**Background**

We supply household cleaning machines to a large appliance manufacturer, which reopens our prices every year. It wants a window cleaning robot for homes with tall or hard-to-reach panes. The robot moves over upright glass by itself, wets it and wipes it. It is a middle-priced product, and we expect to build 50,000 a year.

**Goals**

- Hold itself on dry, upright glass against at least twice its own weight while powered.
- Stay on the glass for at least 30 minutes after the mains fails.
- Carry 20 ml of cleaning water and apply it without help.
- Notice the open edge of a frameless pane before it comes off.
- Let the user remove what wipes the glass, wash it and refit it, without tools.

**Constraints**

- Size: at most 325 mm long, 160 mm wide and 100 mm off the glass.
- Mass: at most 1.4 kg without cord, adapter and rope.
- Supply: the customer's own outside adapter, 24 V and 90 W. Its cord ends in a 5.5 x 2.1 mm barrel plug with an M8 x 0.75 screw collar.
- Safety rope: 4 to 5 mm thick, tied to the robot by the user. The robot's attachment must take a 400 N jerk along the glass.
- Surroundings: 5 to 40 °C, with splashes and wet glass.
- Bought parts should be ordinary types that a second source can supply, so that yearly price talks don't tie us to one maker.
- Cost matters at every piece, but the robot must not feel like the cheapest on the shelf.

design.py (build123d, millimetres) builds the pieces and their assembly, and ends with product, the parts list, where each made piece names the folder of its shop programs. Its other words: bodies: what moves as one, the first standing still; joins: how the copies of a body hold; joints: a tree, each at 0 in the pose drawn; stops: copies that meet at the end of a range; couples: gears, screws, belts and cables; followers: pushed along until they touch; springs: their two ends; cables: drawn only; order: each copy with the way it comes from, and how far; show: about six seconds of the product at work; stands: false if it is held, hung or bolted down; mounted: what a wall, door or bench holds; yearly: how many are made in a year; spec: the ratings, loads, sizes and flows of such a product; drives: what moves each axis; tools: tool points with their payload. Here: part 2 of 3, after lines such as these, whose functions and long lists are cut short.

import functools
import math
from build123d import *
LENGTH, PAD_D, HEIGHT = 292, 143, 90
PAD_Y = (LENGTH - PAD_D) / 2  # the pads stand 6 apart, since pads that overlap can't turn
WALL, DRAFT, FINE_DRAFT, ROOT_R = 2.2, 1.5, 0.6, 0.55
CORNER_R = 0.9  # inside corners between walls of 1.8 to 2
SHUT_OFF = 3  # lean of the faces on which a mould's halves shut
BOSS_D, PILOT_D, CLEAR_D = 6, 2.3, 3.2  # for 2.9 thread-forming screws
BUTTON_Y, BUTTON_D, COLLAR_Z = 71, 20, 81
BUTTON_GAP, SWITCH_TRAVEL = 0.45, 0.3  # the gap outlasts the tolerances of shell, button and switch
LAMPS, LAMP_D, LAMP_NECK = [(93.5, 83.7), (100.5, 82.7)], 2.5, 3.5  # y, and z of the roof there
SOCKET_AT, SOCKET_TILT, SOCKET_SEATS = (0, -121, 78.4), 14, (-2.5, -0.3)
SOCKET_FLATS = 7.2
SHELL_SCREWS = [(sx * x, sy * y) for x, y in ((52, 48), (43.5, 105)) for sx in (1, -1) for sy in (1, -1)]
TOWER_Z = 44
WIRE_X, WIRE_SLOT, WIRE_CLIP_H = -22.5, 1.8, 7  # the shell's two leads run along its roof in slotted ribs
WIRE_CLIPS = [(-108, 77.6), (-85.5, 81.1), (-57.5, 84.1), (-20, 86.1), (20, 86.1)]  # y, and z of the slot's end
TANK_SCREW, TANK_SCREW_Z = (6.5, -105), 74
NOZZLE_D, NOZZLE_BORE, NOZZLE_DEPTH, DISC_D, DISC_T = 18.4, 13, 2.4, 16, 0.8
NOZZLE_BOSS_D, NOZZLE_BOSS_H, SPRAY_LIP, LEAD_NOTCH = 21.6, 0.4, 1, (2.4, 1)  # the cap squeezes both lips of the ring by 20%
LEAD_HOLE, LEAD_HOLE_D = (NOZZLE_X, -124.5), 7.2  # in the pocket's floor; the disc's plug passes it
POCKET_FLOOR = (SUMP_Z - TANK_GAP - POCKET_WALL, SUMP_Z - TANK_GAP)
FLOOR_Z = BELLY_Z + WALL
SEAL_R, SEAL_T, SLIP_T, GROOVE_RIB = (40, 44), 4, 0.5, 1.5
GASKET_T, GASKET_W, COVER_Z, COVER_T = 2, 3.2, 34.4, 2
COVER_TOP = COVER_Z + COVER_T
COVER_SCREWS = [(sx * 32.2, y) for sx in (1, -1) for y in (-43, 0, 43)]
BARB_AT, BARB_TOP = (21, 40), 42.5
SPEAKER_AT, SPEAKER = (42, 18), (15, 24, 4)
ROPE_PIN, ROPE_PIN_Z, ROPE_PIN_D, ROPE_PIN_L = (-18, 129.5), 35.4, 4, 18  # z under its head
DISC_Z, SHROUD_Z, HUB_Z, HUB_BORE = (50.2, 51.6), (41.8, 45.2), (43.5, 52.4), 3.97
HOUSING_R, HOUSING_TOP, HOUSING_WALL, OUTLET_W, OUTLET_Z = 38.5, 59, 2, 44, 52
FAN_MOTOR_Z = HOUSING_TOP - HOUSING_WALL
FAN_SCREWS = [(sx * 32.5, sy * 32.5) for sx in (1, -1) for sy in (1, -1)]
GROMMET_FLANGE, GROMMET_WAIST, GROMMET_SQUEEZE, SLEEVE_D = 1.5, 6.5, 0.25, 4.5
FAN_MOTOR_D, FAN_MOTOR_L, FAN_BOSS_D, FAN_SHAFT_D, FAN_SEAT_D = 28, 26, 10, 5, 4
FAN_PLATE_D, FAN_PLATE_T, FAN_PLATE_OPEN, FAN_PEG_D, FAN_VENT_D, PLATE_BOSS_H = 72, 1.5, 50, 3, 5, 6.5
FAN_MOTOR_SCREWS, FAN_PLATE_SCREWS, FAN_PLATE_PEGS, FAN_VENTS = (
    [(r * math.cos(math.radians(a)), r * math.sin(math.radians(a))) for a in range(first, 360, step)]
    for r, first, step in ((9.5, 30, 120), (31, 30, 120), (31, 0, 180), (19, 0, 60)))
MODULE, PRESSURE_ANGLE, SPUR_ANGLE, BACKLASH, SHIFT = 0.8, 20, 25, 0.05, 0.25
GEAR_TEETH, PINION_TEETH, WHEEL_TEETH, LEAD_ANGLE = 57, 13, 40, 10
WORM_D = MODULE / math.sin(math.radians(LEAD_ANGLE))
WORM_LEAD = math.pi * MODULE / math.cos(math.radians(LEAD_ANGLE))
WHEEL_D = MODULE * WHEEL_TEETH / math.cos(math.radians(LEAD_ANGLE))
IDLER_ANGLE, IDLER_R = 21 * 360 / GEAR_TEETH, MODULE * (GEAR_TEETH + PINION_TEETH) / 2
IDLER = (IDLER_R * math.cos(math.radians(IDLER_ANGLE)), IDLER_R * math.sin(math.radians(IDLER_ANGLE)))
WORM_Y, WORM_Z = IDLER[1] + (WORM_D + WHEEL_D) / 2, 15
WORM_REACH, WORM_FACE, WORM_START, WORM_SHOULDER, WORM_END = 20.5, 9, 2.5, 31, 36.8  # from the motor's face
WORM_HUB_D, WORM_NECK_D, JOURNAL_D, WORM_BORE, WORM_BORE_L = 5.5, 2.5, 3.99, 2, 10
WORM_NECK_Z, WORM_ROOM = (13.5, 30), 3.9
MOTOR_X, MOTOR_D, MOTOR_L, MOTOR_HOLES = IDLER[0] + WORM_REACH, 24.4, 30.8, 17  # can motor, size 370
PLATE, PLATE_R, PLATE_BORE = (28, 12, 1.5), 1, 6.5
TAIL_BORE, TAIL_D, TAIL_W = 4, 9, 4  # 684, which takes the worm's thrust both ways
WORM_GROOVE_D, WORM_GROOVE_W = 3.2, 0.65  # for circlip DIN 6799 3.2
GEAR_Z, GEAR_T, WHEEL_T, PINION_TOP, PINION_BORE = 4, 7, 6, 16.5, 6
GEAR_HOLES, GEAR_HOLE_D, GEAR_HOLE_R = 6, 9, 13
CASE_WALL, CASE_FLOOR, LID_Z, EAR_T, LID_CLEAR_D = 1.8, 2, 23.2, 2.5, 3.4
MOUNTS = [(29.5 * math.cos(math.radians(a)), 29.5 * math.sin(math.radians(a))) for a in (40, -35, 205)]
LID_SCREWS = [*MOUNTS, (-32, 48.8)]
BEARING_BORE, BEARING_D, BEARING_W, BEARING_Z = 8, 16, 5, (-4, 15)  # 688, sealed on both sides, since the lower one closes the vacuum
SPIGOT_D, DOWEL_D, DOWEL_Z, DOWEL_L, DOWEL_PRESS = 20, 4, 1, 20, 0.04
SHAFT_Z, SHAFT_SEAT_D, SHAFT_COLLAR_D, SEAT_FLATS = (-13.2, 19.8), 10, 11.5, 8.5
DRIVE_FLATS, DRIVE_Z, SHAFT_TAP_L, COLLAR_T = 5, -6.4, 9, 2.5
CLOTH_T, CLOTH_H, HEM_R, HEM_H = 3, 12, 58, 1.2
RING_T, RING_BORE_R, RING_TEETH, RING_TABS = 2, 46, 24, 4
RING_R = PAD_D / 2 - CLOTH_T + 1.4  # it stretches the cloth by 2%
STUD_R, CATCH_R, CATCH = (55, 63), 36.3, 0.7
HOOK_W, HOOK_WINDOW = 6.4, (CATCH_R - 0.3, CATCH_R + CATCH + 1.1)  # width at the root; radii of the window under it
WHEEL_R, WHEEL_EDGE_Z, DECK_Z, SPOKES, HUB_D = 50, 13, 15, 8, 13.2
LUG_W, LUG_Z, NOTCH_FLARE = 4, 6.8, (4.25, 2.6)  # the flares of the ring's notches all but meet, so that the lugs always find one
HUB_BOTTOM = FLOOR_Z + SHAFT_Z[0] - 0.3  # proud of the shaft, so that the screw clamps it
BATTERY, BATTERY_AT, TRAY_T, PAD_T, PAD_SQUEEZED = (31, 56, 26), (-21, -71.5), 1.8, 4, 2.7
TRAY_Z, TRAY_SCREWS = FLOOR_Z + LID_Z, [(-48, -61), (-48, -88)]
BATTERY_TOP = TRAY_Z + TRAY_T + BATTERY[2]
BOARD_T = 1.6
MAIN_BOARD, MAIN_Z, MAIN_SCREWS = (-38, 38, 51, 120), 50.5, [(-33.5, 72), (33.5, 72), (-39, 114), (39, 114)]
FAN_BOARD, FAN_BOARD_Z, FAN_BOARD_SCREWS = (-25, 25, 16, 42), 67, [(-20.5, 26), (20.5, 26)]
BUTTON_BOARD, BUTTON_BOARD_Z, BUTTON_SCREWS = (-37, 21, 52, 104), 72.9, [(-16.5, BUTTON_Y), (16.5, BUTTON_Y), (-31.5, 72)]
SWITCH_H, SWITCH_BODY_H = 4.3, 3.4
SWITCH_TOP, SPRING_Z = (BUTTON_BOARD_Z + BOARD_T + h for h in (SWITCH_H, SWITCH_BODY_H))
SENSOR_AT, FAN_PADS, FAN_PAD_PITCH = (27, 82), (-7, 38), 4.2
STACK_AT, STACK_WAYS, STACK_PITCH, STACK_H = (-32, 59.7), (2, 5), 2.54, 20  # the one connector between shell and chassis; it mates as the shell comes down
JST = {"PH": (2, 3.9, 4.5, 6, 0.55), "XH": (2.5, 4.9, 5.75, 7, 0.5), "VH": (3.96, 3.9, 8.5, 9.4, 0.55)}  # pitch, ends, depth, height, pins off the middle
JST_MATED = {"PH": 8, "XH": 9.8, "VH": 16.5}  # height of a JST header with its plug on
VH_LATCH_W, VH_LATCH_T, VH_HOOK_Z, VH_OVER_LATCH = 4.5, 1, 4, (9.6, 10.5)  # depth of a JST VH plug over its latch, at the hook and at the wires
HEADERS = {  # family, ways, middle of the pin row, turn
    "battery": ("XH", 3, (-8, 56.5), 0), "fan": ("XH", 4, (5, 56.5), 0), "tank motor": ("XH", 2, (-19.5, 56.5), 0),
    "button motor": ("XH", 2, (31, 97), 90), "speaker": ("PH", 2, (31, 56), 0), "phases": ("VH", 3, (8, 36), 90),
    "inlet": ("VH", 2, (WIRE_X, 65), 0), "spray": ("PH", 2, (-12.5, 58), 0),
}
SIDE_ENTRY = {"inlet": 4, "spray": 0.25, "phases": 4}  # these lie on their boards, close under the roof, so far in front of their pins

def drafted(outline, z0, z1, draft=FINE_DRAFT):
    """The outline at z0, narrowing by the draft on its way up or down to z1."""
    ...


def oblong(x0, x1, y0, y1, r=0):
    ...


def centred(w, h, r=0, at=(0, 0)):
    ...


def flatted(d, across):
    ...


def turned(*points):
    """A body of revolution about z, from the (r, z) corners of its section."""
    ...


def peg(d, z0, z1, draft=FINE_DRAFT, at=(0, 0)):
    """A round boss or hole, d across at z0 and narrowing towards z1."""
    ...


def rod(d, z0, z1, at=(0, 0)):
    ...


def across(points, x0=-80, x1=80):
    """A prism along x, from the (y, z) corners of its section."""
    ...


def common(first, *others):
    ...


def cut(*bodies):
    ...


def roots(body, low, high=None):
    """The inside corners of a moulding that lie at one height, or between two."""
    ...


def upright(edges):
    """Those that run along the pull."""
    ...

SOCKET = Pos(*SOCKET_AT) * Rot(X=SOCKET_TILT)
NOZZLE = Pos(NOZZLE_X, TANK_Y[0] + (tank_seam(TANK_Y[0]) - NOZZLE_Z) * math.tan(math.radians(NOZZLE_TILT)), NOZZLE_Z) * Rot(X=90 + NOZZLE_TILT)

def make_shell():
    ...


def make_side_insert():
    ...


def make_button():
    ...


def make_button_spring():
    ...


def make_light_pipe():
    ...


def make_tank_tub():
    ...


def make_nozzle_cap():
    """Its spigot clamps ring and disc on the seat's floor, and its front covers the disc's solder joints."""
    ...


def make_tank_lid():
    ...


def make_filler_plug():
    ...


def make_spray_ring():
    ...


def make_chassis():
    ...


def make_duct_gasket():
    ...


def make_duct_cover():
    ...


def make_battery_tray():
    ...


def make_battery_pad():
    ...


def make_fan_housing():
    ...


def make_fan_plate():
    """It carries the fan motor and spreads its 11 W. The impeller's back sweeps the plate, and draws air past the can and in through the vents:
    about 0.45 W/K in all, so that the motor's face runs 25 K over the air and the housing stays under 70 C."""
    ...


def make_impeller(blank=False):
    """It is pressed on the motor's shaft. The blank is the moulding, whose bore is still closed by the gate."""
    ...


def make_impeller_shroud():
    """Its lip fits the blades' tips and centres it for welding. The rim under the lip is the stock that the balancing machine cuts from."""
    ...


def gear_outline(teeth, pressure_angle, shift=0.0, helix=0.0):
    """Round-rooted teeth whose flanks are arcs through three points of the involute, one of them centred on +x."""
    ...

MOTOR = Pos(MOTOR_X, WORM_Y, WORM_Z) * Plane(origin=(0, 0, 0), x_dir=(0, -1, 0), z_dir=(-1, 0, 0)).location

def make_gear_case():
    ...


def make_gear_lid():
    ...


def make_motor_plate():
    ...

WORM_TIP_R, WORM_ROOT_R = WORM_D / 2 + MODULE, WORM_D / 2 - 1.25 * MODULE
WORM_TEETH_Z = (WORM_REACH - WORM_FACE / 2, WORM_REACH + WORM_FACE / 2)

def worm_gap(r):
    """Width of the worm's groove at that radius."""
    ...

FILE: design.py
def make_worm():
    (a, b), (hub_end, collar), clip = WORM_TEETH_Z, WORM_NECK_Z, WORM_SHOULDER + TAIL_W
    hub, neck, end, slit, r = (d / 2 for d in (WORM_HUB_D, WORM_NECK_D, JOURNAL_D, WORM_GROOVE_D, WORM_BORE))
    out, floor = WORM_TIP_R + 0.2, WORM_START + WORM_BORE_L
    with BuildPart() as groove:
        with BuildSketch(Plane.XZ):
            Polygon((WORM_ROOT_R, -worm_gap(WORM_ROOT_R) / 2), (out, -worm_gap(out) / 2), (out, worm_gap(out) / 2), (WORM_ROOT_R, worm_gap(WORM_ROOT_R) / 2), align=None)
        sweep(path=Wire([Edge.make_helix(WORM_LEAD, WORM_LEAD, WORM_D / 2)]), is_frenet=True)
    with BuildPart() as worm:
        add(rod(2 * WORM_TIP_R, a, b).rotate(Axis.Z, 100))
        for turn in range(-3, 2):
            cut(Pos(Z=WORM_REACH + (turn + 0.5) * WORM_LEAD) * groove.part)
        add(turned((0, floor + 0.6), (r, floor), (r, WORM_START + 0.3), (r + 0.3, WORM_START), (hub - 0.3, WORM_START), (hub, WORM_START + 0.3),
                   (hub, hub_end), (neck, hub_end), (neck, a), (0, a)))
        add(turned((0, b), (neck, b), (neck, collar), (hub, collar), (hub, WORM_SHOULDER), (end, WORM_SHOULDER), (end, clip), (slit, clip),
                   (slit, clip + WORM_GROOVE_W), (end, clip + WORM_GROOVE_W), (end, WORM_END - 0.3), (end - 0.3, WORM_END), (0, WORM_END)))
    return worm.part


def pinion_outline(play=0.0):
    phase = IDLER_ANGLE - 180 + 180 / PINION_TEETH - 180 / WHEEL_TEETH
    return gear_outline(PINION_TEETH, SPUR_ANGLE, SHIFT + play / MODULE).rotate(Axis.Z, phase)


def make_pinion(bore=PINION_BORE):
    with BuildPart() as pinion:
        with BuildSketch():
            add(pinion_outline())
            Circle(bore / 2, mode=Mode.SUBTRACT)
        extrude(amount=PINION_TOP - GEAR_Z)
    return pinion.part


def make_worm_wheel(blank=False):
    """It is splined on the pinion's teeth. The blank is the moulding before its own teeth are hobbed."""
    low, high = WORM_Z - WHEEL_T / 2, WORM_Z + WHEEL_T / 2
    twist = math.degrees(WHEEL_T * math.tan(math.radians(LEAD_ANGLE)) / (WHEEL_D / 2))
    with BuildPart() as gear:
        if blank:
            add(peg(WHEEL_D + 2 * MODULE + 0.06, low, high, 0.5))
        else:
            teeth = gear_outline(WHEEL_TEETH, PRESSURE_ANGLE, helix=LEAD_ANGLE).outer_wire()
            add(Solid.make_loft([Pos(Z=z) * Rot(Z=side * twist / 2) * teeth for z, side in ((low, -1), (high, 1))], ruled=True))
        cut(turned((8.2, high), (8.3, low + 2), (12.9, low + 2), (13.1, high)))
        add(rod(7.5, high, high + 0.2))
        cut(drafted(pinion_outline(0.15), low, PINION_TOP, 0), rod(DOWEL_D + 0.15, 0, LID_Z))
    return gear.part


def gear_bore():
    return flatted(SHAFT_SEAT_D + 0.1, SEAT_FLATS + 0.1)


def make_output_gear():
    with BuildPart() as gear:
        with BuildSketch():
            add(gear_outline(GEAR_TEETH, SPUR_ANGLE, -SHIFT))
            add(gear_bore(), mode=Mode.SUBTRACT)
            with PolarLocations(GEAR_HOLE_R, GEAR_HOLES):
                Circle(GEAR_HOLE_D / 2, mode=Mode.SUBTRACT)
        extrude(amount=GEAR_T)
    return gear.part


GROOVE_Z, GROOVE_D = (GEAR_Z - 1.1, GEAR_Z), 8  # for circlip DIN 6799 8
SHAFT_STEPS = (BEARING_Z[0] + BEARING_W, GEAR_Z + GEAR_T + 0.2, GEAR_Z + GEAR_T + COLLAR_T, BEARING_Z[1])
SHAFT_JOURNAL_D, SHAFT_DRILL_L = BEARING_BORE + 0.006, SHAFT_TAP_L + 2  # ground to k5 for a 688 bearing


def make_output_shaft():
    (foot, top), (seat, collar, neck, journal) = SHAFT_Z, SHAFT_STEPS
    r, s, c, g = SHAFT_JOURNAL_D / 2, SHAFT_SEAT_D / 2, SHAFT_COLLAR_D / 2, GROOVE_D / 2
    with BuildPart() as shaft:
        add(turned((1.5, foot), (r - 0.5, foot), (r, foot + 0.5), (r, seat), (s, seat), (s, GROOVE_Z[0]), (g, GROOVE_Z[0]), (g, GROOVE_Z[1]),
                   (s, GROOVE_Z[1]), (s, collar), (c, collar), (c, neck), (s, neck), (s, journal), (r, journal), (r, top - 0.5), (r - 0.5, top),
                   (0, top), (0, foot + SHAFT_DRILL_L + 0.75), (1.25, foot + SHAFT_DRILL_L), (1.25, foot + SHAFT_TAP_L), (1.5, foot + SHAFT_TAP_L)))
        for flats, end in ((DRIVE_FLATS, DRIVE_Z), (SEAT_FLATS, collar)):
            cut(*[drafted(centred(6, 20, at=(side * (flats / 2 + 3), 0)), foot, end, 0) for side in (1, -1)])
    return shaft.part


# ---- Pads
def make_wheel():
    r, edge, foot, hub_top = WHEEL_R, WHEEL_EDGE_Z, CLOTH_T + RING_T, FLOOR_Z + DRIVE_Z
    lip, crest = SEAL_R[0] - 0.3, DECK_Z + SLIP_T + 0.3  # it centres the slip ring
    point = across([(-LUG_W / 2 - 1.5, LUG_Z + 2), (-0.2, LUG_Z), (0.2, LUG_Z), (LUG_W / 2 + 1.5, LUG_Z + 2), (LUG_W, edge), (-LUG_W, edge)], 0)
    lug = common(drafted(oblong(r - 1, r + 2.2, -LUG_W / 2, LUG_W / 2), edge, LUG_Z - 1), point)
    spoke = lambda start, end: drafted(oblong(start, end, -1, 1), edge, HUB_BOTTOM)
    with BuildPart() as spider:
        add(peg(HUB_D, edge, HUB_BOTTOM))
        add(turned((21.1, HUB_BOTTOM), (22.7, HUB_BOTTOM), (22.8, edge), (21, edge)))
        with PolarLocations(0, SPOKES):
            add(spoke(5, CATCH_R + 2))
        fillet(roots(spider, HUB_BOTTOM, edge), CORNER_R)
        add(peg(HUB_D, edge, hub_top, 5))
    with BuildPart() as wheel:
        add(turned((0, edge), (r - 2, edge), (r - 1.9, foot), (r - 0.6, foot), (r - 0.1, foot + 1), (r, edge),
                   (r - 0.1, DECK_Z - 0.5), (r - 0.6, DECK_Z), (lip, DECK_Z), (lip - 0.02, DECK_Z + SLIP_T), (lip - 0.3, crest),
                   (CATCH_R + crest - edge - 0.5, crest), (CATCH_R, edge + 0.5), (0, edge + 0.5)))
        with PolarLocations(0, SPOKES):
            add(spoke(CATCH_R - 6, r - 1))
        fillet(upright(roots(wheel, HUB_BOTTOM, edge)), CORNER_R + 0.3)
        fillet(roots(wheel, edge), CORNER_R)
        cut(rod(2 * CATCH_R, foot, crest))
        add(spider.part)
        with PolarLocations(0, SPOKES):  # lugs that drive the cloth ring
            add(lug)
        cut(drafted(flatted(BEARING_BORE + 0.1, DRIVE_FLATS + 0.1), HUB_BOTTOM, hub_top, 0))
    return wheel.part


def hook_taper(start, top):
    """From that radius to the far edge of a hook's window. Its sides lean, since the steel that forms the hook shuts on the core there."""
    return drafted(oblong(start, HOOK_WINDOW[1], -HOOK_W / 2, HOOK_W / 2), CLOTH_T + RING_T, top, SHUT_OFF)


def make_cloth_ring():
    """Its hooks catch on the wheel's inner edge, so that their windows lie within the vacuum; they pull off at about 50 N."""
    r, out, low, top, edge = WHEEL_R, RING_R, CLOTH_T, CLOTH_T + RING_T, WHEEL_EDGE_Z
    stem, nose = CATCH_R - 0.2, CATCH_R + CATCH
    with BuildPart() as tab:
        with BuildSketch(Plane.XZ):
            Polygon((stem - 0.1, top), (stem, edge + 0.35), (nose, edge + 0.55 + CATCH), (nose, edge + 1.6), (nose - 1.1, edge + 3.5),
                    (stem - 1.3, edge + 3.5), (stem - 1.6, top), align=None)
        extrude(amount=6, both=True)
        add(hook_taper(stem - 4, edge + 4), mode=Mode.INTERSECT)
    (flare, fall), half, crest = NOTCH_FLARE, LUG_W / 2 + 0.15, edge - 1
    side = [(half, LUG_Z - 0.2), (half + 0.05, crest - fall), (half + flare, crest), (half + flare, edge)]
    notch = across([*side, *[(-y, z) for y, z in side[::-1]]], r - 2, r + 4)
    with BuildSketch() as tooth:
        Polygon((RING_BORE_R + 1, 2.2), (RING_BORE_R - 5, 0.6), (RING_BORE_R - 5, -0.6), (RING_BORE_R + 1, -2.2), align=None)
    with BuildPart() as ring:
        with BuildSketch(Plane.XZ) as section:
            with BuildLine():
                Polyline((RING_BORE_R, low), (out, low), (out, top), (out - 0.1, CLOTH_H - CLOTH_T), (out - 1.8, CLOTH_H - CLOTH_T), (out - 1.9, top),
                         (r + 2.1, top), (r + 2, crest), (r + 0.4, crest), (r + 0.25, top), (RING_BORE_R, top), close=True)
            make_face()
            fillet([v for v in section.vertices() if v.X > out - 0.01 and v.Y < low + 0.01], 1.9)
            fillet([v for v in section.vertices() if v.X > out - 0.2 and v.Y > top + 1], 1.2)
        revolve(axis=Axis.Z)
        with PolarLocations(0, RING_TEETH):  # three notches to each bay of the wheel: the ring seats wherever its hooks go in
            cut(notch)
        with PolarLocations(0, RING_TEETH, 180 / RING_TEETH):
            add([drafted(tooth.sketch, low, top, 0), drafted(oblong(r + 1.2, out - 1, -0.6, 0.6), top, top + 2)])
        with PolarLocations(0, RING_TEETH):  # studs that bite into the cloth and turn it
            add([peg(2, low, low - 0.8, 25, (radius, 0)) for radius in STUD_R])
        with PolarLocations(0, RING_TABS, 180 / SPOKES):
            add(drafted(oblong(stem - 2.6, RING_BORE_R + 1.5, -5.5, 5.5, 1), low, top, 0))
            cut(drafted(oblong(*HOOK_WINDOW, -HOOK_W / 2, HOOK_W / 2), low, top, 0))
            add(tab.part)
    return ring.part


def cloth_body(inset=0.0):
    with BuildPart() as body:
        add(rod(PAD_D - 2 * inset, inset, CLOTH_H - inset))
        rims = body.edges().filter_by(GeomType.CIRCLE).sort_by(Axis.Z)
        fillet(rims[0], CLOTH_T + 1.9 - inset)
        fillet(body.edges().filter_by(GeomType.CIRCLE).sort_by(Axis.Z)[-1], CLOTH_T + 1.2 - inset)
    return body.part


def make_cloth():
    with BuildPart() as cloth:  # it is cut, layered and sewn, and lets air through
        add(cloth_body())
        cut(cloth_body(CLOTH_T))
        add(rod(2 * (HEM_R + CLOTH_T), CLOTH_H, CLOTH_H + HEM_H))  # the elastic hem
        cut(rod(2 * HEM_R, CLOTH_H / 2, CLOTH_H + HEM_H))
    return cloth.part


def seal_ring(thickness):
    with BuildPart() as ring:
        with BuildSketch():
            Circle(SEAL_R[1])
            Circle(SEAL_R[0], mode=Mode.SUBTRACT)
        extrude(amount=thickness)
    return ring.part


def make_wheel_seal():
    """Soft closed-cell EPDM sponge, ASTM D1056 2A0. Squeezed by 30%, it presses the slip ring on the wheel with 18 kPa, and follows play and wear."""
    return seal_ring(SEAL_T)


def make_slip_ring():
    """A loose thrust washer: the sponge grips it, and the wheel slides on it."""
    return seal_ring(SLIP_T)


# ---- Boards
def board_outline(size, screws):
    with BuildSketch() as outline:
        add(oblong(*size, 2))
        for x, y in screws:
            if not size[0] < x < size[1]:  # a lobe for a screw outside the edge
                add(centred(18, 2 * (size[3] - y), 3, (x - math.copysign(4.7, x), y)))
                fillet(outline.vertices().sort_by_distance((math.copysign(size[1], x), 2 * y - size[3]))[0], 1)
    return outline.sketch


def bare_board(size, screws, header=None):
    with BuildPart() as board:
        with BuildSketch():
            add(board_outline(size, screws))
            with Locations(*screws):
                Circle(CLEAR_D / 2, mode=Mode.SUBTRACT)
            if header:  # pins of a JST VH header
                _, ways, middle, turn = HEADERS[header]
                with Locations(Location(middle, turn)), GridLocations(JST["VH"][0], 0, ways, 1):
                    Circle(1.7 / 2, mode=Mode.SUBTRACT)
        extrude(amount=BOARD_T)
    return board.part


def make_main_board():
    return bare_board(MAIN_BOARD, MAIN_SCREWS)


def make_fan_board():
    return bare_board(FAN_BOARD, FAN_BOARD_SCREWS, "phases")


def make_button_board():
    return bare_board(BUTTON_BOARD, BUTTON_SCREWS, "inlet")


# ---- Bought parts
def pan_screw(d, length, head_d, tip_d, tip):
    with BuildPart() as screw:
        add(turned((0, -length), (tip_d / 2, -length), (d / 2, tip - length), (d / 2, 0), (head_d / 2, 0), (head_d / 2, 1.2), (0.32 * head_d, 2.4), (0, 2.4)))
        cut(drafted(centred(3, 0.7), 2.4, 1, 0), drafted(centred(0.7, 3), 2.4, 1, 0))
    return screw.part


def make_tapping_screw(length):
    return pan_screw(2.9, length, 5.5, 0.6, 2.3)


def make_m3_screw(length):
    return pan_screw(3, length, 5.6, 2.3, 0.35)


def make_wheel_screw():
    with BuildPart() as screw:
        add(rod(9, 0, 1))  # its captive washer
        with Locations((0, 0, 1)):
            add(make_m3_screw(8))
    return screw.part


def make_tube(bore, d, length):
    return turned((bore / 2, 0), (d / 2, 0), (d / 2, length), (bore / 2, length))


def make_dowel(d, length):
    return turned((0, 0), (0.4 * d, 0), (d / 2, 0.1 * d), (d / 2, length - 0.1 * d), (0.4 * d, length), (0, length))


def make_rope_pin():
    r = ROPE_PIN_D / 2
    return turned((0, -ROPE_PIN_L), (r - 0.5, -ROPE_PIN_L), (r, 1 - ROPE_PIN_L), (r, 0), (r + 1, 0), (r + 1, 0.7), (r + 0.7, 1), (0, 1))


def make_lead_grommet():
    r, (low, high) = LEAD_HOLE_D / 2 + 0.4, POCKET_FLOOR
    with BuildPart() as grommet:
        add(turned((0, -1), (r + 0.8, -1), (r + 0.8, 0), (r, 0), (r, high - low - 0.6), (r - 0.6, high - low), (0, high - low)))
        cut(*[rod(0.9, -1, high - low, (x, 0)) for x in (-0.5, 0.5)])
    return grommet.part


def make_circlip(groove, d, thickness):
    with BuildPart() as clip:
        add(make_tube(groove, d, thickness))
        cut(drafted(oblong(-0.41 * groove, 0.41 * groove, 0, d), 0, thickness, 0))
    return clip.part


GROMMET_H = 2 * GROMMET_FLANGE + HOUSING_WALL


def make_grommet():
    bore, r, t = SLEEVE_D / 2, GROMMET_WAIST / 2, GROMMET_FLANGE
    low, high = -GROMMET_SQUEEZE, GROMMET_H + GROMMET_SQUEEZE
    return turned((bore, low), (4.5, low), (4.5, t), (r, t), (r, GROMMET_H - t), (4.5, GROMMET_H - t), (4.5, high), (bore, high))


def make_pad_motor():
    with BuildPart() as can:
        add(rod(MOTOR_D, 0, -MOTOR_L))
        fillet(can.edges().filter_by(GeomType.CIRCLE), 0.8)
        add([rod(6.4, 0, 1.6), rod(6.4, -MOTOR_L, -MOTOR_L - 1.6)])
        add([drafted(centred(2, 0.5, at=(0, y)), -MOTOR_L, -MOTOR_L - 2.5, 0) for y in (-9, 9)])
        cut(rod(16.6, -4, -MOTOR_L + 3), rod(2.05, 2, -MOTOR_L - 1))
        cut(*[rod(3, 0, -4, (x, 0)) for x in (-MOTOR_HOLES / 2, MOTOR_HOLES / 2)])
    return can.part


def make_pad_armature():
    return turned((0, -MOTOR_L - 0.9), (1, -MOTOR_L - 0.9), (1, -27.7), (3, -27.7), (3, -22), (8, -22), (8, -7), (2, -7), (2, -4.1), (1, -4.1),
                  (1, 4), (1.03, 4), (1.03, 11), (1, 11), (1, 11.7), (0.7, 12), (0, 12))  # the end of the shaft is knurled


def make_fan_motor():
    with BuildPart() as stator:
        add(rod(FAN_MOTOR_D, 0, FAN_MOTOR_L))
        chamfer(stator.edges().filter_by(GeomType.CIRCLE), 0.6)
        add(rod(FAN_BOSS_D, 0, -FAN_PLATE_T))
        cut(rod(12.6, 5, FAN_MOTOR_L - 4), rod(FAN_SHAFT_D + 0.05, -2, FAN_MOTOR_L), *[rod(3, 0, 6, at) for at in FAN_MOTOR_SCREWS])
    return stator.part


def make_fan_rotor():
    """The seat is knurled next to its shoulder; the plain end goes in first and centres the impeller."""
    (end, shoulder), r = (z - FAN_MOTOR_Z for z in HUB_Z), FAN_SEAT_D / 2
    with BuildPart() as rotor:
        add(turned((0, end), (r - 0.4, end), (r, end + 0.4), (r, shoulder - 5), (r + 0.03, shoulder - 5), (r + 0.03, shoulder), (0, shoulder)))
        add([rod(FAN_SHAFT_D, shoulder, FAN_MOTOR_L - 0.5), rod(12, 5.1, FAN_MOTOR_L - 4.1)])
    return rotor.part


def make_battery():
    with BuildPart() as pack:
        Box(*BATTERY, align=(Align.CENTER, Align.CENTER, Align.MIN))
        fillet(pack.edges(), 2)
    return pack.part


def make_speaker():
    with BuildPart() as speaker:
        extrude(centred(*SPEAKER[:2], 2), SPEAKER[2] - 1)
        add(drafted(centred(10, 16, 2), 0, SPEAKER[2], 0))
        cut(drafted(centred(11, 20, 3), 0, 0.6, 0))
    return speaker.part


def make_spray_disc():
    return turned((0, 0), (DISC_D / 2, 0), (DISC_D / 2, DISC_T), (4, DISC_T), (4, 0.2), (0, 0.2))


def make_power_socket():
    """Takes a 5.5 x 2.1 barrel plug; M8 x 0.75 nose."""
    seat = SOCKET_SEATS[0]
    with BuildPart() as socket:
        add(turned((0, -11), (4.5, -11), (4.5, seat - 1.5), (5.5, seat - 1.5), (5.5, seat), (4, seat), (4, 5.2), (2.8, 5.2), (2.8, -5), (1, -5), (1, 3.5), (0, 3.5)))
        add([drafted(centred(0.5, 2.4, at=(x, 0)), -11, -15, 0) for x in (-2.5, 2.5)])
        cut(*[drafted(centred(2, 10, at=(side * (SOCKET_FLATS / 2 + 1), 0)), seat, 5.2, 0) for side in (1, -1)])
    return socket.part


def make_nut(d, flats, height):
    with BuildPart() as nut:
        with BuildSketch():
            RegularPolygon(flats / 2, 6, major_radius=False)
            Circle(d / 2, mode=Mode.SUBTRACT)
        extrude(amount=height)
    return nut.part


PLUG_TURN, PLUG_AXIS_Z, PLUG_TAIL = 235, 8.4, 10


def make_power_plug():
    with BuildPart() as plug:  # its knurled collar turns freely on it
        add(turned((0, 3.8), (1.05, 3.8), (1.05, -4.3), (2.75, -4.3), (2.75, 5.2), (4, 5.2), (4, 1.9), (5, 1.9), (5, 5.8), (4.4, 6.4),
                   (3.3, 6.4), (3.3, PLUG_AXIS_Z + 1.6), (2, PLUG_AXIS_Z + 3), (0, PLUG_AXIS_Z + 3)))
        with PolarLocations(5.15, 20):
            cut(rod(0.8, 1.9, 5.4))
        add(Pos(Z=PLUG_AXIS_Z) * Rot(Z=PLUG_TURN) * Rot(Y=90) * peg(5, 0, PLUG_TAIL, 2.5))
    return plug.part


def make_switch():
    with BuildPart() as switch:
        extrude(centred(6, 6, 0.4), SWITCH_BODY_H)
        add([drafted(centred(9, 0.7, at=(0, y)), 0, 0.3, 0) for y in (-2.25, 2.25)])
        cut(rod(3.6, 2 - SWITCH_TRAVEL, SWITCH_BODY_H), rod(4.6, 2 - SWITCH_TRAVEL, 2.6))
    return switch.part


def make_switch_plunger():
    return turned((0, 2), (2.2, 2), (2.2, 2.6), (1.75, 2.6), (1.75, SWITCH_H), (0, SWITCH_H))


def make_pressure_sensor():
    with BuildPart() as sensor:
        extrude(centred(7, 7, 0.3), 3.5)
        add(rod(3.2, 3.5, 10))
        cut(rod(1, 2, 10))
    return sensor.part


def make_sensor_tube():
    low, high = Vector(*BARB_AT, BARB_TOP), Vector(*SENSOR_AT, MAIN_Z + BOARD_T + 10)
    grip = Vector(0, 0, 5)
    with BuildPart() as tube:
        with BuildLine():
            Line(low - grip, low)
            Spline(low, (25, 47, 61), (27, 66, 78), high, tangents=[(0, 0, 1), (0, 0, -1)])
            Line(high, high - grip)
        with BuildSketch(Plane(low - grip)):
            Circle(2.25)
            Circle(1.25, mode=Mode.SUBTRACT)
        sweep()
    return tube.part


def header_outline(family, ways, inset=0.0):
    pitch, ends, depth, _, off = JST[family]
    return centred(pitch * (ways - 1) + ends - 2 * inset, depth - 2 * inset, at=(0, -off))


def header_key(family, grow=0.0):
    _, _, depth, _, off = JST[family]
    return centred(1.4 + 2 * grow, 1.6, at=(0, depth / 2 - off - 0.8))


def make_header(family, ways):
    height = JST[family][3]
    with BuildPart() as header:
        extrude(header_outline(family, ways), height)
        cut(drafted(header_outline(family, ways, 0.7), 2, height, 0), drafted(header_key(family, 0.1), 2, height, 0))
    return header.part


def make_lead_plug(family, ways):
    pitch, _, depth, height, off = JST[family]
    top = JST_MATED[family]
    with BuildPart() as plug:
        add([drafted(header_outline(family, ways, 0.67), 2, height, 0), drafted(header_key(family), 2, height, 0)])
        add(drafted(header_outline(family, ways, 0.2), height, top, 0))
        with GridLocations(pitch, 0, ways, 1):
            cut(drafted(centred(1.3, 1.6), top - 1, top, 0))
        if family == "VH":  # the latch rocks on a web above the header's wall
            hook, thumb = (over - depth / 2 - off for over in VH_OVER_LATCH)
            with BuildSketch(Plane.YZ):
                Polygon((hook - VH_LATCH_T, VH_HOOK_Z), (hook, VH_HOOK_Z), (thumb, top), (thumb - VH_LATCH_T, top), align=None)
                add(oblong(0, hook, height + VH_LATCH_T, height + 2 * VH_LATCH_T))
            extrude(amount=VH_LATCH_W / 2, both=True)
    return plug.part


def stack_outline(grow):
    return centred(*(ways * STACK_PITCH + 2 * grow for ways in STACK_WAYS))


def make_stack_header():
    with BuildPart() as header:
        extrude(stack_outline(1.3), 10)
        cut(drafted(stack_outline(0.1), 2.5, 10, 0), drafted(stack_outline(1), 10, 8.2, 30))
        with GridLocations(STACK_PITCH, STACK_PITCH, *STACK_WAYS):
            add(drafted(centred(0.64, 0.64), 2.5, 8, 0))
    return header.part


def make_stack_socket():
    nose = STACK_H - 2.5
    with BuildPart() as socket:
        extrude(stack_outline(0), nose)
        chamfer(socket.edges().group_by(Axis.Z)[-1], 0.6)
        with GridLocations(STACK_PITCH, STACK_PITCH, *STACK_WAYS):
            cut(drafted(centred(0.64, 0.64), nose - 6, nose, 0))
    return socket.part


# ---- Places
UPRIGHT = Pos(Z=LENGTH / 2) * Rot(X=90)
ENDS = [Rot(Z=turn) * Pos(0, PAD_Y) for turn in (0, 180)]  # button end, tank end
BOXES = [end * Pos(Z=FLOOR_Z) for end in ENDS]
FLIP = Rot(X=180)


def header_place(name):
    family, _, (x, y), turn = HEADERS[name]
    board_z = {"phases": FAN_BOARD_Z, "inlet": BUTTON_BOARD_Z, "spray": BUTTON_BOARD_Z}.get(name, MAIN_Z)
    pins = Pos(x, y, board_z + BOARD_T) * Rot(Z=turn)
    if name in SIDE_ENTRY:
        _, _, depth, _, off = JST[family]
        return pins * Pos(0, -SIDE_ENTRY[name], depth / 2 + off) * Rot(X=90)
    return pins


def headers(family, ways):
    return [header_place(name) for name, header in HEADERS.items() if header[:2] == (family, ways)]


def hung(piece, *places):
    return [UPRIGHT * place * piece for place in places or [Pos()]]


def each(frames, *places):
    return [frame * place for frame in frames for place in places or [Pos()]]


def spots(points, z, turn=Pos()):
    return [Pos(p[0], p[1], z) * turn for p in points]


if __name__ == "__main__":
    screw = make_tapping_screw(9.5)
    long_screw = make_tapping_screw(13)
    bearings = each(BOXES, *[Pos(Z=z) for z in BEARING_Z])
    switch_place = Pos(0, BUTTON_Y, BUTTON_BOARD_Z + BOARD_T)
    grommet_top = COVER_TOP + GROMMET_H
    idler, tail = Pos(*IDLER) * Rot(Z=180 / WHEEL_TEETH), MOTOR * Pos(Z=WORM_SHOULDER)
    assembly = Compound(children=[
        *hung(make_shell()),  # Shell
        *hung(make_side_insert(), Pos(), Rot(Z=180)),  # Side insert
        *hung(make_button()),  # Button
        *hung(make_button_spring(), Pos(0, BUTTON_Y, SPRING_Z)),  # Button spring
        *hung(make_light_pipe(), *[Pos(0, y, z - LAMP_NECK) for y, z in LAMPS]),  # Light pipe
        *hung(make_tank_tub()),  # Tank tub
        *hung(make_tank_lid()),  # Tank lid
        *hung(make_filler_plug()),  # Filler plug
        *hung(make_spray_ring(), NOZZLE * Pos(Z=-(NOZZLE_DEPTH + DISC_T) / 2 - SPRAY_LIP)),  # Spray ring
        *hung(make_spray_disc(), NOZZLE * Pos(Z=-(NOZZLE_DEPTH + DISC_T) / 2)),  # Spray disc
        *hung(make_nozzle_cap(), NOZZLE),  # Nozzle cap
        *hung(make_lead_grommet(), Pos(*LEAD_HOLE, POCKET_FLOOR[0])),  # Lead grommet
        *hung(make_header("PH", 2), header_place("spray")),  # Spray socket
        *hung(long_screw, Pos(*TANK_SCREW, TANK_SCREW_Z)),  # Tank screw
        *hung(make_power_socket(), SOCKET),  # Power socket
        *hung(make_nut(8, 10, 2), SOCKET * Pos(Z=SOCKET_SEATS[1])),  # Socket nut
        *hung(make_power_plug(), SOCKET),  # Power plug
        *hung(make_chassis()),  # Chassis
        *hung(long_screw, *spots(SHELL_SCREWS, TOWER_Z - 2, FLIP)),  # Shell screw
        *hung(make_rope_pin(), Pos(*ROPE_PIN, ROPE_PIN_Z)),  # Rope pin
        *hung(make_speaker(), Pos(*SPEAKER_AT, FLOOR_Z)),  # Speaker
        *hung(make_duct_gasket(), Pos(Z=COVER_Z - GASKET_T)),  # Duct gasket
        *hung(make_duct_cover()),  # Duct cover
        *hung(screw, *spots(COVER_SCREWS, COVER_TOP)),  # Cover screw
        *hung(make_fan_housing()),  # Fan housing
        *hung(make_fan_plate(), Pos(Z=FAN_MOTOR_Z - FAN_PLATE_T)),  # Fan plate
        *hung(screw, *spots(FAN_PLATE_SCREWS, FAN_MOTOR_Z - FAN_PLATE_T, FLIP)),  # Fan plate screw
        *hung(make_fan_motor(), Pos(Z=FAN_MOTOR_Z)),  # Fan motor
        *hung(make_fan_rotor(), Pos(Z=FAN_MOTOR_Z)),  # Fan rotor
        *hung(make_m3_screw(6), *spots(FAN_MOTOR_SCREWS, FAN_MOTOR_Z - FAN_PLATE_T, FLIP)),  # Fan motor screw
        *hung(make_impeller()),  # Impeller
        *hung(make_impeller_shroud()),  # Impeller shroud
        *hung(make_grommet(), *spots(FAN_SCREWS, COVER_TOP)),  # Grommet
        *hung(make_tube(3.2, SLEEVE_D, GROMMET_H), *spots(FAN_SCREWS, COVER_TOP)),  # Grommet sleeve
        *hung(make_tube(3.2, 7, 0.5), *spots(FAN_SCREWS, grommet_top)),  # Fan washer
        *hung(long_screw, *spots(FAN_SCREWS, grommet_top + 0.5)),  # Fan screw
        *hung(make_gear_case(), *BOXES),  # Gear case
        *hung(make_gear_lid(), *BOXES),  # Gear lid
        *hung(screw, *each(BOXES, *spots(LID_SCREWS, WORM_Z + EAR_T))),  # Lid screw
        *hung(screw, *each(BOXES, *spots(MOUNTS, -WALL, FLIP))),  # Mount screw
        *hung(make_pad_motor(), *each(BOXES, MOTOR)),  # Pad motor
        *hung(make_pad_armature(), *each(BOXES, MOTOR)),  # Pad armature
        *hung(make_motor_plate(), *each(BOXES, MOTOR)),  # Motor plate

        *hung(make_m3_screw(5), *each(BOXES, *[MOTOR * Pos(side * MOTOR_HOLES / 2, 0, PLATE[2]) for side in (1, -1)])),  # Pad motor screw
        *hung(make_worm(), *each(BOXES, MOTOR)),  # Worm
        *hung(make_tube(TAIL_BORE, 5.6, TAIL_W), *each(BOXES, tail)),  # Worm bearing inner ring
        *hung(make_tube(5.8, TAIL_D, TAIL_W), *each(BOXES, tail)),  # Worm bearing outer ring
        *hung(make_circlip(WORM_GROOVE_D, 7, 0.6), *each(BOXES, tail * Pos(Z=TAIL_W))),  # Worm circlip
        *hung(make_dowel(DOWEL_D, DOWEL_L), *each(BOXES, Pos(*IDLER, DOWEL_Z))),  # Gear pin
        *hung(make_pinion(), *each(BOXES, idler * Pos(Z=GEAR_Z))),  # Pinion
        *hung(make_tube(DOWEL_D + 0.04, PINION_BORE + 0.03, 12), *each(BOXES, idler * Pos(Z=GEAR_Z))),  # Pinion bush
        *hung(make_worm_wheel(), *each(BOXES, idler)),  # Worm wheel
        *hung(make_output_gear(), *each(BOXES, Pos(Z=GEAR_Z))),  # Output gear
        *hung(make_output_shaft(), *BOXES),  # Output shaft
        *hung(make_circlip(GROOVE_D, 16, 1), *each(BOXES, Pos(Z=GEAR_Z - 1.05))),  # Circlip
        *hung(make_tube(BEARING_BORE, 10.6, BEARING_W), *bearings),  # Bearing inner ring
        *hung(make_tube(10.8, BEARING_D, BEARING_W), *bearings),  # Bearing outer ring
        *hung(make_wheel_seal(), *each(ENDS, Pos(Z=DECK_Z + SLIP_T))),  # Wheel seal
        *hung(make_slip_ring(), *each(ENDS, Pos(Z=DECK_Z))),  # Slip ring
        *hung(make_wheel(), *ENDS),  # Wheel
        *hung(make_wheel_screw(), *each(ENDS, Pos(Z=HUB_BOTTOM) * FLIP)),  # Wheel screw
        *hung(make_cloth_ring(), *ENDS),  # Cloth ring
        *hung(make_cloth(), *ENDS),  # Cloth
        *hung(make_battery_tray()),  # Battery tray
        *hung(screw, *spots(TRAY_SCREWS, TRAY_Z + TRAY_T)),  # Tray screw
        *hung(make_battery(), Pos(*BATTERY_AT, TRAY_Z + TRAY_T)),  # Battery
        *hung(make_battery_pad(), Pos(*BATTERY_AT, BATTERY_TOP)),  # Battery pad
        *hung(make_main_board(), Pos(Z=MAIN_Z)),  # Main board
        *hung(screw, *spots(MAIN_SCREWS, MAIN_Z + BOARD_T), *spots(BUTTON_SCREWS, BUTTON_BOARD_Z, FLIP)),  # Board screw
        *hung(make_pressure_sensor(), Pos(*SENSOR_AT, MAIN_Z + BOARD_T)),  # Pressure sensor
        *hung(make_sensor_tube()),  # Sensor tube
        *hung(make_fan_board(), Pos(Z=FAN_BOARD_Z)),  # Fan board
        *hung(screw, *spots(FAN_BOARD_SCREWS, FAN_BOARD_Z + BOARD_T)),  # Fan board screw
        *hung(make_button_board(), Pos(Z=BUTTON_BOARD_Z)),  # Button board
        *hung(make_switch(), switch_place),  # Switch
        *hung(make_switch_plunger(), switch_place),  # Switch plunger
        *hung(make_header("VH", 2), *headers("VH", 2)),  # VH2 header
        *hung(make_lead_plug("VH", 2), *headers("VH", 2)),  # VH2 plug
        *hung(make_header("VH", 3), *headers("VH", 3)),  # VH3 header
        *hung(make_lead_plug("VH", 3), *headers("VH", 3)),  # VH3 plug
        *hung(make_header("XH", 2), *headers("XH", 2)),  # XH2 header
        *hung(make_lead_plug("XH", 2), *headers("XH", 2)),  # XH2 plug
        *hung(make_header("XH", 3), *headers("XH", 3)),  # XH3 header
        *hung(make_lead_plug("XH", 3), *headers("XH", 3)),  # XH3 plug
        *hung(make_header("XH", 4), *headers("XH", 4)),  # XH4 header
        *hung(make_lead_plug("XH", 4), *headers("XH", 4)),  # XH4 plug
        *hung(make_header("PH", 2), header_place("speaker")),  # PH2 header
        *hung(make_lead_plug("PH", 2), *headers("PH", 2)),  # PH2 plug
        *hung(make_stack_header(), Pos(*STACK_AT, MAIN_Z + BOARD_T)),  # Stack header
        *hung(make_stack_socket(), Pos(*STACK_AT, BUTTON_BOARD_Z) * FLIP),  # Stack socket
    ])


# ---- The product
def at(*point, frame=Pos()):
    """A point of the robot's frame, or of a frame in it, as it lies on the window."""
    return [round(v, 3) for v in (UPRIGHT * frame * Pos(*point)).position]


def way(*direction, frame=Pos()):
    return [round(b - a, 3) for a, b in zip(at(0, 0, 0, frame=frame), at(*direction, frame=frame))]


def copies(piece, count, group=1):
    return [f"{piece}-{(group - 1) * count + k + 1}" for k in range(count)]


def put(names, direction=None, travel=30, frame=Pos()):
    step = {"put": [names] if isinstance(names, str) else names}
    return {**step, "from": way(*direction, frame=frame), "travel": travel} if direction else step


def lead_in(name, *moves):
    return {"put": [name], "path": [way(*move) for move in moves]}


def named(steps):
    return [name for step in steps for name in (named(step["steps"]) if "group" in step else step["put"]) if name[0] != "@"]


def cable(d, finish, points, first, last):
    """A cable through points of the robot's frame, leaving along first and arriving along last."""
    points = [Vector(p) for p in points]
    between = [(b - a).normalized() + (c - b).normalized() for a, b, c in zip(points, points[1:], points[2:])]
    ways = [Vector(first), *between, Vector(last)]
    return {"d": d, "finish": finish, "through": [["body", at(*p), way(*w.normalized())] for p, w in zip(points, ways)]}


def lead(header, d, colours, starts, first, *legs):
    """Wires side by side, from their terminals into the plug on that header. Each leg is the way in which they lie apart, and its points."""
    family, ways = HEADERS[header][:2]
    pitch = JST[family][0]
    wires = []
    for k, (colour, start) in enumerate(zip(colours, starts)):
        off = k - (ways - 1) / 2
        end, pin = points_in(header_place(header), (off * pitch, 0, JST_MATED[family] - 0.8), (off * pitch, 0, 0))
        route = [Vector(p) + Vector(spread) * off * (d + 0.1) for spread, points in legs for p in points]
        wires.append(cable(d, f"{colour} rubber", [start, *route, end], first, pin - end))
    return wires


def in_clips(depth):
    """Points before and behind each clip of the shell, that far from the end of its slot."""
    return [(WIRE_X, y + side, z - depth) for y, z in WIRE_CLIPS for side in (-2, 2)]


def row(middle, count, step):
    return [Vector(middle) + Vector(step) * (k - (count - 1) / 2) for k in range(count)]


def points_in(frame, *points):
    return [(frame * Pos(*p)).position for p in points]


UP, DOWN, ACROSS, ALONG, PAIR = (0, 0, 1), (0, 0, -1), (1, 0, 0), (0, 1, 0), ("red", "black")
SIDES = {1: "button", 2: "tank"}
RATIO = GEAR_TEETH / PINION_TEETH * WHEEL_TEETH  # 175:1
GREASE = "2 g of PAO grease with PTFE, NLGI 2, dosed on worm, worm wheel and spur teeth before the lid shuts them in"
WORM_FRICTION = math.atan(0.08 / math.cos(math.radians(PRESSURE_ANGLE)))  # greased steel on acetal
WORM_EFFICIENCY = math.tan(math.radians(LEAD_ANGLE)) / math.tan(math.radians(LEAD_ANGLE) + WORM_FRICTION)  # 66%
PAD_TORQUE = round(0.0125 * RATIO * WORM_EFFICIENCY * 0.95, 2)  # the motor's 12.5 mN m through worm and spur pair: 1.38 N m
BUTTON_TRAVEL = BUTTON_GAP + SWITCH_TRAVEL
PLUG_WAY = Vector(1, 0).rotate(Axis.Z, PLUG_TURN)


def gearmotor(n):
    box, motor = BOXES[n - 1], BOXES[n - 1] * MOTOR
    bearing = lambda k: [f"Bearing outer ring-{k}", f"Bearing inner ring-{k}"]
    return [
        {"group": f"motor {n}", "steps": [
            put([f"Pad motor-{n}", f"Pad armature-{n}"]), put(f"Motor plate-{n}", UP, 15, motor), put(copies("Pad motor screw", 2, n), UP, 15, motor),
            put(f"Worm-{n}", UP, 15, motor), put([f"Worm bearing outer ring-{n}", f"Worm bearing inner ring-{n}"], UP, 10, motor),
            put(f"Worm circlip-{n}", (0, -1, 0), 10, motor)]},
        {"group": f"shaft {n}", "steps": [
            put(f"Output shaft-{n}"), put(f"Output gear-{n}", DOWN, 30), put(f"Circlip-{n}", (0, -1, 0), 15, box),
            put(bearing(2 * n - 1), DOWN, 20), put(bearing(2 * n), UP, 10)]},
        {"group": f"idler {n}", "steps": [put(f"Pinion-{n}"), put(f"Pinion bush-{n}", DOWN, 15), put(f"Worm wheel-{n}", UP, 10)]},
        {"group": f"worm set {n}", "steps": [put(f"@motor {n}"), put(f"@idler {n}", (0, -1, 0), 15, box)]},
        {"group": f"gearmotor {n}", "steps": [
            put(f"Gear case-{n}"), put(f"Gear pin-{n}", UP, 20), put(f"@shaft {n}", UP, 35),
            {**put(f"@worm set {n}", UP, 25), "grease": GREASE}, put(f"Gear lid-{n}", UP, 15), put(copies("Lid screw", 4, n), UP, 15)]},
    ]


def pad_copies(n):
    names = ["Cloth", "Cloth ring", "Wheel", "Wheel screw", "Output shaft", "Output gear", "Circlip"]
    return [f"{name}-{n}" for name in names] + copies("Bearing inner ring", 2, n)


MAIN_LEADS = ["XH2 {}-1", "XH2 {}-2", "XH3 {}-1", "XH4 {}-1", "PH2 {}-1"]
ON_MAIN_BOARD = [*(name.format("header") for name in MAIN_LEADS), "Stack header-1", "Pressure sensor-1"]
ORDER = [
    *gearmotor(1), *gearmotor(2),
    {"group": "impeller", "steps": [put("Impeller-1"), put("Impeller shroud-1", DOWN, 10)]},
    {"group": "fan board", "steps": [put("Fan board-1"), put("VH3 header-1", UP, 5)]},
    {"group": "fan motor", "steps": [put("Fan plate-1"), put(["Fan motor-1", "Fan rotor-1"], UP, 20), put(copies("Fan motor screw", 3), DOWN, 10)]},
    # The press bears on the far end of the shaft. Each fan is then spun on its own motor and balanced to ISO 21940 G6.3, 0.07 g mm,
    # by cutting the shroud's rim through the open side of the housing.
    {"group": "balanced fan", "steps": [
        put("Fan housing-1"), put(copies("Grommet", 4), UP, 8), put(copies("Grommet sleeve", 4), UP, 8),
        put("@fan motor", DOWN, 50), put(copies("Fan plate screw", 3), DOWN, 25), put("@impeller", DOWN, 20)]},
    {"group": "fan", "steps": [put("@balanced fan"), put("@fan board", UP, 25), put(copies("Fan board screw", 2), UP, 10), put("VH3 plug-1", ACROSS, 12)]},
    {"group": "main board", "steps": [put("Main board-1"), put(ON_MAIN_BOARD, UP, 5)]},
    {"group": "button board", "steps": [
        put("Button board-1"), put(["Switch-1", "Switch plunger-1"], UP, 5), put(["VH2 header-1", "Spray socket-1"], UP, 5), put("Stack socket-1", DOWN, 5),
        put("VH2 plug-1", (0, -1, 0), 10)]},  # its latch has no room to lift once the board is under the roof
    {"group": "nozzle", "steps": [put("Spray ring-1"), put("Spray disc-1", UP, 5, NOZZLE)]},
    {"group": "tank", "steps": [
        put("Tank tub-1"), put("Tank lid-1", UP, 10), put("@nozzle", UP, 8, NOZZLE), put("Nozzle cap-1", UP, 8, NOZZLE), put("Filler plug-1", UP, 12)]},
    # The disc's plug drops through the pocket's floor ahead of the tank. It is plugged in, and both leads are pushed into their clips, while the shell lies open.
    {"group": "shell", "steps": [
        put("Shell-1"), lead_in("Side insert-1", (-9, 0, 0), (0, 0, -50)), lead_in("Side insert-2", (9, 0, 0), (0, 0, -50)), put(copies("Light pipe", 2), DOWN, 20),
        put("Button-1", DOWN, 20), put("Button spring-1", DOWN, 15), put("@button board", DOWN, 50), put([f"Board screw-{k}" for k in (5, 6, 7)], DOWN, 20),
        put("@tank", UP, 45), put("Tank screw-1", UP, 25), put("Lead grommet-1", DOWN, 15), lead_in("PH2 plug-2", (0, -8, 0), (0, 0, -45)),
        {"put": ["Power socket-1"], "path": [way(0, 0, -8.5, frame=SOCKET), way(0, 0, -45)]}, put("Socket nut-1", UP, 10, SOCKET)]},
    *[{"group": f"cloth {n}", "steps": [put(f"Cloth ring-{n}"), put(f"Cloth-{n}", DOWN, 15)]} for n in SIDES],
    put("Chassis-1"), put(["@gearmotor 1", "@gearmotor 2"], UP, 50), put(copies("Mount screw", 6), DOWN, 15),
    put(copies("Wheel seal", 2), DOWN, 15), put(copies("Slip ring", 2), DOWN, 15),
    put(["Speaker-1", "Rope pin-1"], UP, 35), put("Duct gasket-1", UP, 25), put("Duct cover-1", UP, 25), put(copies("Cover screw", 6), UP, 15),
    put("@fan", UP, 20), put(copies("Fan washer", 4), UP, 20), put(copies("Fan screw", 4), UP, 20),
    put("@main board", UP, 35), put(copies("Board screw", 4), UP, 15), put("Battery tray-1", UP, 45), put(copies("Tray screw", 2), UP, 15),
    put("Battery-1", UP, 20), put("Battery pad-1", UP, 10), put([name.format("plug") for name in MAIN_LEADS], UP, 12),
    put("Sensor tube-1", UP, 10), put("@shell", UP, 55), put(copies("Shell screw", 8), DOWN, 40),
    put(copies("Wheel", 2), DOWN, 15), put(copies("Wheel screw", 2), DOWN, 12),
    put(["@cloth 1", "@cloth 2"], DOWN, 20), put("Power plug-1", UP, 15, SOCKET),
]
MOVING = {
    **{f"{side} pad": pad_copies(n) for n, side in SIDES.items()},
    **{f"{side} idler": [f"Worm wheel-{n}", f"Pinion-{n}", f"Pinion bush-{n}"] for n, side in SIDES.items()},
    **{f"{side} worm": [f"Worm-{n}", f"Pad armature-{n}", f"Worm bearing inner ring-{n}", f"Worm circlip-{n}"] for n, side in SIDES.items()},
    "impeller": ["Impeller-1", "Impeller shroud-1", "Fan rotor-1"],
    "button": ["Button-1"], "plunger": ["Switch plunger-1"],
}


def made(name, material, finish, **more):
    return {name: {"folder": name.lower().replace(" ", "_"), "material": material, "finish": finish, **more}}


def bought(name, what, finish, material, grams, **more):
    return {name: {"bought": what, "finish": finish, "material": material, "grams": grams, **more}}


def thread(male, d, pitch, z0, z1, xy=(0, 0)):
    return {"male": male, "d": d, "pitch": pitch, "from": [*xy, z0], "to": [*xy, z1]}


PAD_MOTOR = "brushed DC motor 370, 24 V 17 W, 12300 rpm free, 12.5 mN m at 0.72 A, stall 58 mN m, knurled shaft"
FAN_MOTOR = "brushless DC motor 28 x 26, 24 V 48 W at 25000 rpm, 1500 rpm/V, two ball bearings, knurled shaft"
TACT_SWITCH = "tact switch 6 x 6 x 4.3, 50 mA, 2.5 N spring return"
STACK = "floating board-to-board {} 2 x 5, 2.54 pitch, 3 A a pin, 20 high when mated, takes 0.6 of offset"
WHITE, BLACK, CLEAR = "#f4f6f7 plastic", "black plastic", "clear"

product = {
    "name": "Twin-pad window cleaning robot",
    "yearly": 50000,
    "pieces": {
        **made("Shell", "ABS", WHITE), **made("Side insert", "ABS", "#7f868e plastic"), **made("Button", "ABS", WHITE),
        # Light pipes and tank tub are smoked and let light through
        **made("Light pipe", "PC", "#7d8489 plastic"), **made("Tank tub", "PC", "#a39f9e plastic"), **made("Tank lid", "PC", CLEAR),
        **made("Filler plug", "silicone", "#93a0ab rubber"), **made("Spray ring", "silicone", "#55585e rubber"), **made("Nozzle cap", "PC", "#55585e plastic"),
        **made("Chassis", "ABS", BLACK), **made("Duct cover", "ABS", BLACK), **made("Duct gasket", "foam", "black foam"),
        **made("Fan housing", "ABS", BLACK), **made("Fan plate", "aluminium 5052-H32", "aluminium"),
        **made("Impeller", "PA6-GF30", "grey plastic"), **made("Impeller shroud", "PA6-GF30", "grey plastic"),
        **made("Gear case", "PA6-GF30", "dark grey plastic"), **made("Gear lid", "PA6-GF30", "dark grey plastic"),
        **made("Motor plate", "galvanised steel DX51D", "zinc steel"), **made("Worm", "free-cutting steel 11SMnPb30", "steel"),
        **made("Worm wheel", "acetal (POM)", "white plastic"), **made("Pinion", "sintered steel", "steel"),
        **made("Output gear", "sintered steel", "steel"), **made("Button spring", "stainless steel 304", "stainless steel"),
        **made("Output shaft", "stainless steel 303", "stainless steel", threads=[thread(False, 3, 0.5, SHAFT_Z[0], SHAFT_Z[0] + SHAFT_TAP_L)]),
        **made("Wheel", "PA6-GF30", BLACK), **made("Wheel seal", "foam", "black foam"), **made("Cloth ring", "acetal (POM)", BLACK),
        **made("Cloth", "fabric", "#66686a fabric"), **made("Battery tray", "ABS", BLACK), **made("Battery pad", "foam", "black foam"),
        **made("Main board", "FR4", "green"), **made("Fan board", "FR4", "green"), **made("Button board", "FR4", "green"),
        **{name: {"bought": "TAPPING 2.9x9.5"} for name in ("Cover screw", "Lid screw", "Mount screw", "Tray screw", "Board screw", "Fan board screw", "Fan plate screw")},
        **{name: {"bought": "TAPPING 2.9x13"} for name in ("Shell screw", "Fan screw", "Tank screw")},
        "Fan motor screw": {"bought": "ISO7045 M3x6"}, "Circlip": {"bought": "DIN6799 8"},
        "Pad motor screw": {"bought": "ISO7045 M3x5"}, "Fan washer": {"bought": "ISO7089 M3"},
        "Bearing inner ring": {"bought": "BEARING 688"}, "Bearing outer ring": {"bought": "BEARING 688"},
        "Worm bearing inner ring": {"bought": "BEARING 684"}, "Worm bearing outer ring": {"bought": "BEARING 684"}, "Worm circlip": {"bought": "DIN6799 3.2"},
        **bought("Gear pin", "hardened and ground dowel pin ISO 8734 4 x 20", "steel", "bearing steel 100Cr6", 2),
        **bought("Rope pin", "headed pin ISO 2341 A 4 x 18, hardened stainless steel", "stainless steel", "stainless steel 420", 2),
        **bought("Slip ring", "PTFE flat washer 80 x 88 x 0.5", "white plastic", "PTFE", 1.2),
        **bought("Lead grommet", "split sealing grommet for a 7.2 hole and two 0.9 wires", "black rubber", "silicone", 0.2),
        **bought("Wheel screw", "pan head screw M3 x 8 with captive washer 9 x 1, ISO 10644", "stainless steel", "stainless steel 304", 1.2, threads=[thread(True, 3, 0.5, 0, -7)]),
        **bought("Grommet", "damping grommet 4.5 x 6.5 x 9, 5.5 high", "black rubber", "rubber EPDM", 0.25),
        **bought("Pinion bush", "oil-filled sintered bronze bush 4 x 6 x 12, sized to 4.04 by the mandrel that presses it in", "bronze", "sintered bronze", 1.3),
        **bought("Grommet sleeve", "spacer 3.2 x 4.5 x 5", "brass", "brass", 0.3),
        **bought("Spray socket", "JST PH 2-way side-entry header", "white plastic", "PA6", 0.3),
        **bought("Stack header", STACK.format("header"), BLACK, "PA6", 1.5), **bought("Stack socket", STACK.format("socket"), BLACK, "PA6", 2.5),
        **bought("Pad motor", PAD_MOTOR, "zinc steel", "steel", 36, threads=[thread(False, 3, 0.5, 0, -4, (side * MOTOR_HOLES / 2, 0)) for side in (1, -1)]),
        **bought("Pad armature", PAD_MOTOR, "copper", "steel", 16),
        **bought("Fan motor", FAN_MOTOR, "aluminium", "aluminium", 68, threads=[thread(False, 3, 0.5, 0, 6, xy) for xy in FAN_MOTOR_SCREWS]),
        **bought("Fan rotor", FAN_MOTOR, "steel", "steel", 16),
        **bought("Battery", "lithium battery pack 4S 14.8 V 1000 mAh, flat cells 6 x 30 x 50, with protection board and thermistor", "blue plastic", "plastic", 95),
        **bought("Speaker", "speaker 15 x 24, 8 ohm 0.5 W", BLACK, "plastic", 3),
        **bought("Spray disc", "ultrasonic mesh atomiser disc 16 mm, 110 kHz 1.5 W", "stainless steel", "stainless steel 316", 0.8),
        **bought("Power socket", "DC panel socket 5.5 x 2.1, 24 V 5 A, nose M8 x 0.75", "nickel", "brass", 5, threads=[thread(True, 8, 0.75, SOCKET_SEATS[0], 5.2)]),
        **bought("Socket nut", "panel nut M8 x 0.75, 10 across flats", "nickel", "brass", 0.6, threads=[thread(False, 8, 0.75, 0, 2)]),
        **bought("Power plug", "right-angle DC plug 5.5 x 2.1 with screw collar, 24 V 5 A, on its cord", "chrome", "brass", 5, threads=[thread(False, 8, 0.75, 1.9, 5.2)]),
        **bought("Switch", TACT_SWITCH, "steel", "plastic", 0.2), **bought("Switch plunger", TACT_SWITCH, BLACK, "plastic", 0.05),
        **bought("Pressure sensor", "pressure sensor XGZP6859D, -10 to 10 kPa, 3.3 V", BLACK, "plastic", 0.4),
        **bought("Sensor tube", "silicone tube 2.5 x 4.5, 83 long", "white rubber", "silicone", 1.1),
        **{f"{family}{ways} {part}": {"bought": f"JST {family} {ways}-way {part}", "finish": "white plastic", "material": "PA6", "grams": 0.15 * ways}
           for family, ways, _, _ in HEADERS.values() for part in ("header", "plug")},
    },
    # The pads take turns: one grips the glass while the rest swings about it. Here the button-end pad always grips
    "bodies": {"button pad": MOVING["button pad"], "body": [name for name in named(ORDER) if not any(name in body for body in MOVING.values())], **MOVING},
    "joins": [
        *[[f"Side insert-{n}", "Shell-1", "weld"] for n in (1, 2)], *[[f"Light pipe-{n}", "Shell-1", "glue"] for n in (1, 2)],
        ["Tank lid-1", "Tank tub-1", "weld"], ["Filler plug-1", "Tank lid-1", "press"], ["Nozzle cap-1", "Tank tub-1", "weld"],
        ["Lead grommet-1", "Shell-1", "press"], ["Speaker-1", "Chassis-1", "glue"], ["Battery pad-1", "Battery-1", "glue"],
        ["Impeller shroud-1", "Impeller-1", "weld"], ["Impeller-1", "Fan rotor-1", "press"],
        ["Sensor tube-1", "Duct cover-1", "press"], ["Sensor tube-1", "Pressure sensor-1", "press"],
        *[join for n in SIDES for join in (
            [f"Worm-{n}", f"Pad armature-{n}", "press"], [f"Gear pin-{n}", f"Gear case-{n}", "press"], [f"Gear pin-{n}", f"Gear lid-{n}", "press"],
            [f"Bearing outer ring-{2 * n - 1}", f"Gear case-{n}", "press"], [f"Bearing outer ring-{2 * n}", f"Gear lid-{n}", "press"],
            *[[ring, f"Output shaft-{n}", "press"] for ring in copies("Bearing inner ring", 2, n)], [f"Circlip-{n}", f"Output shaft-{n}", "snap"],
            [f"Worm circlip-{n}", f"Worm-{n}", "snap"], [f"Pinion bush-{n}", f"Pinion-{n}", "press"],
            [f"Wheel seal-{n}", "Chassis-1", "glue"], [f"Cloth ring-{n}", f"Wheel-{n}", "snap"])],
        *[[name, "Main board-1", "solder"] for name in ON_MAIN_BOARD], ["VH3 header-1", "Fan board-1", "solder"],
        *[[name, "Button board-1", "solder"] for name in ("Switch-1", "VH2 header-1", "Spray socket-1", "Stack socket-1")],
        *[[name.format("plug"), name.format("header"), "press"] for name in [*MAIN_LEADS, "VH2 {}-1", "VH3 {}-1"]], ["PH2 plug-2", "Spray socket-1", "press"],
        # The machine screws have a thread-locking patch, and can be undone
        *[[screw, "Fan motor-1", "glue"] for screw in copies("Fan motor screw", 3)],
        *[[screw, f"Pad motor-{n}", "glue"] for n in SIDES for screw in copies("Pad motor screw", 2, n)],
        *[[f"Wheel screw-{n}", f"Output shaft-{n}", "glue"] for n in SIDES],
    ],
    "joints": [
        {"name": "button pad", "type": "hinge", "on": "button pad", "moves": "body", "at": at(0, PAD_Y, FLOOR_Z), "axis": way(*DOWN)},
        {"name": "tank pad", "type": "hinge", "on": "body", "moves": "tank pad", "at": at(0, -PAD_Y, FLOOR_Z), "axis": way(*UP)},
        {"name": "fan", "type": "hinge", "on": "body", "moves": "impeller", "at": at(0, 0, FAN_MOTOR_Z), "axis": way(*DOWN)},
        *[{"name": f"{side} idler", "type": "hinge", "on": "body", "moves": f"{side} idler", "at": at(*IDLER, WORM_Z, frame=BOXES[n - 1]), "axis": way(*UP)}
          for n, side in SIDES.items()],
        *[{"name": f"{side} worm", "type": "hinge", "on": "body", "moves": f"{side} worm", "at": at(0, 0, 0, frame=BOXES[n - 1] * MOTOR),
           "axis": way(*UP, frame=BOXES[n - 1] * MOTOR)} for n, side in SIDES.items()],
        {"name": "button", "type": "slide", "on": "body", "moves": "button", "at": at(0, BUTTON_Y, COLLAR_Z), "axis": way(*DOWN), "range": [0, BUTTON_TRAVEL]},
        {"name": "switch", "type": "slide", "on": "body", "moves": "plunger", "at": at(0, BUTTON_Y, SWITCH_TOP), "axis": way(*DOWN), "range": [0, SWITCH_TRAVEL]},
    ],
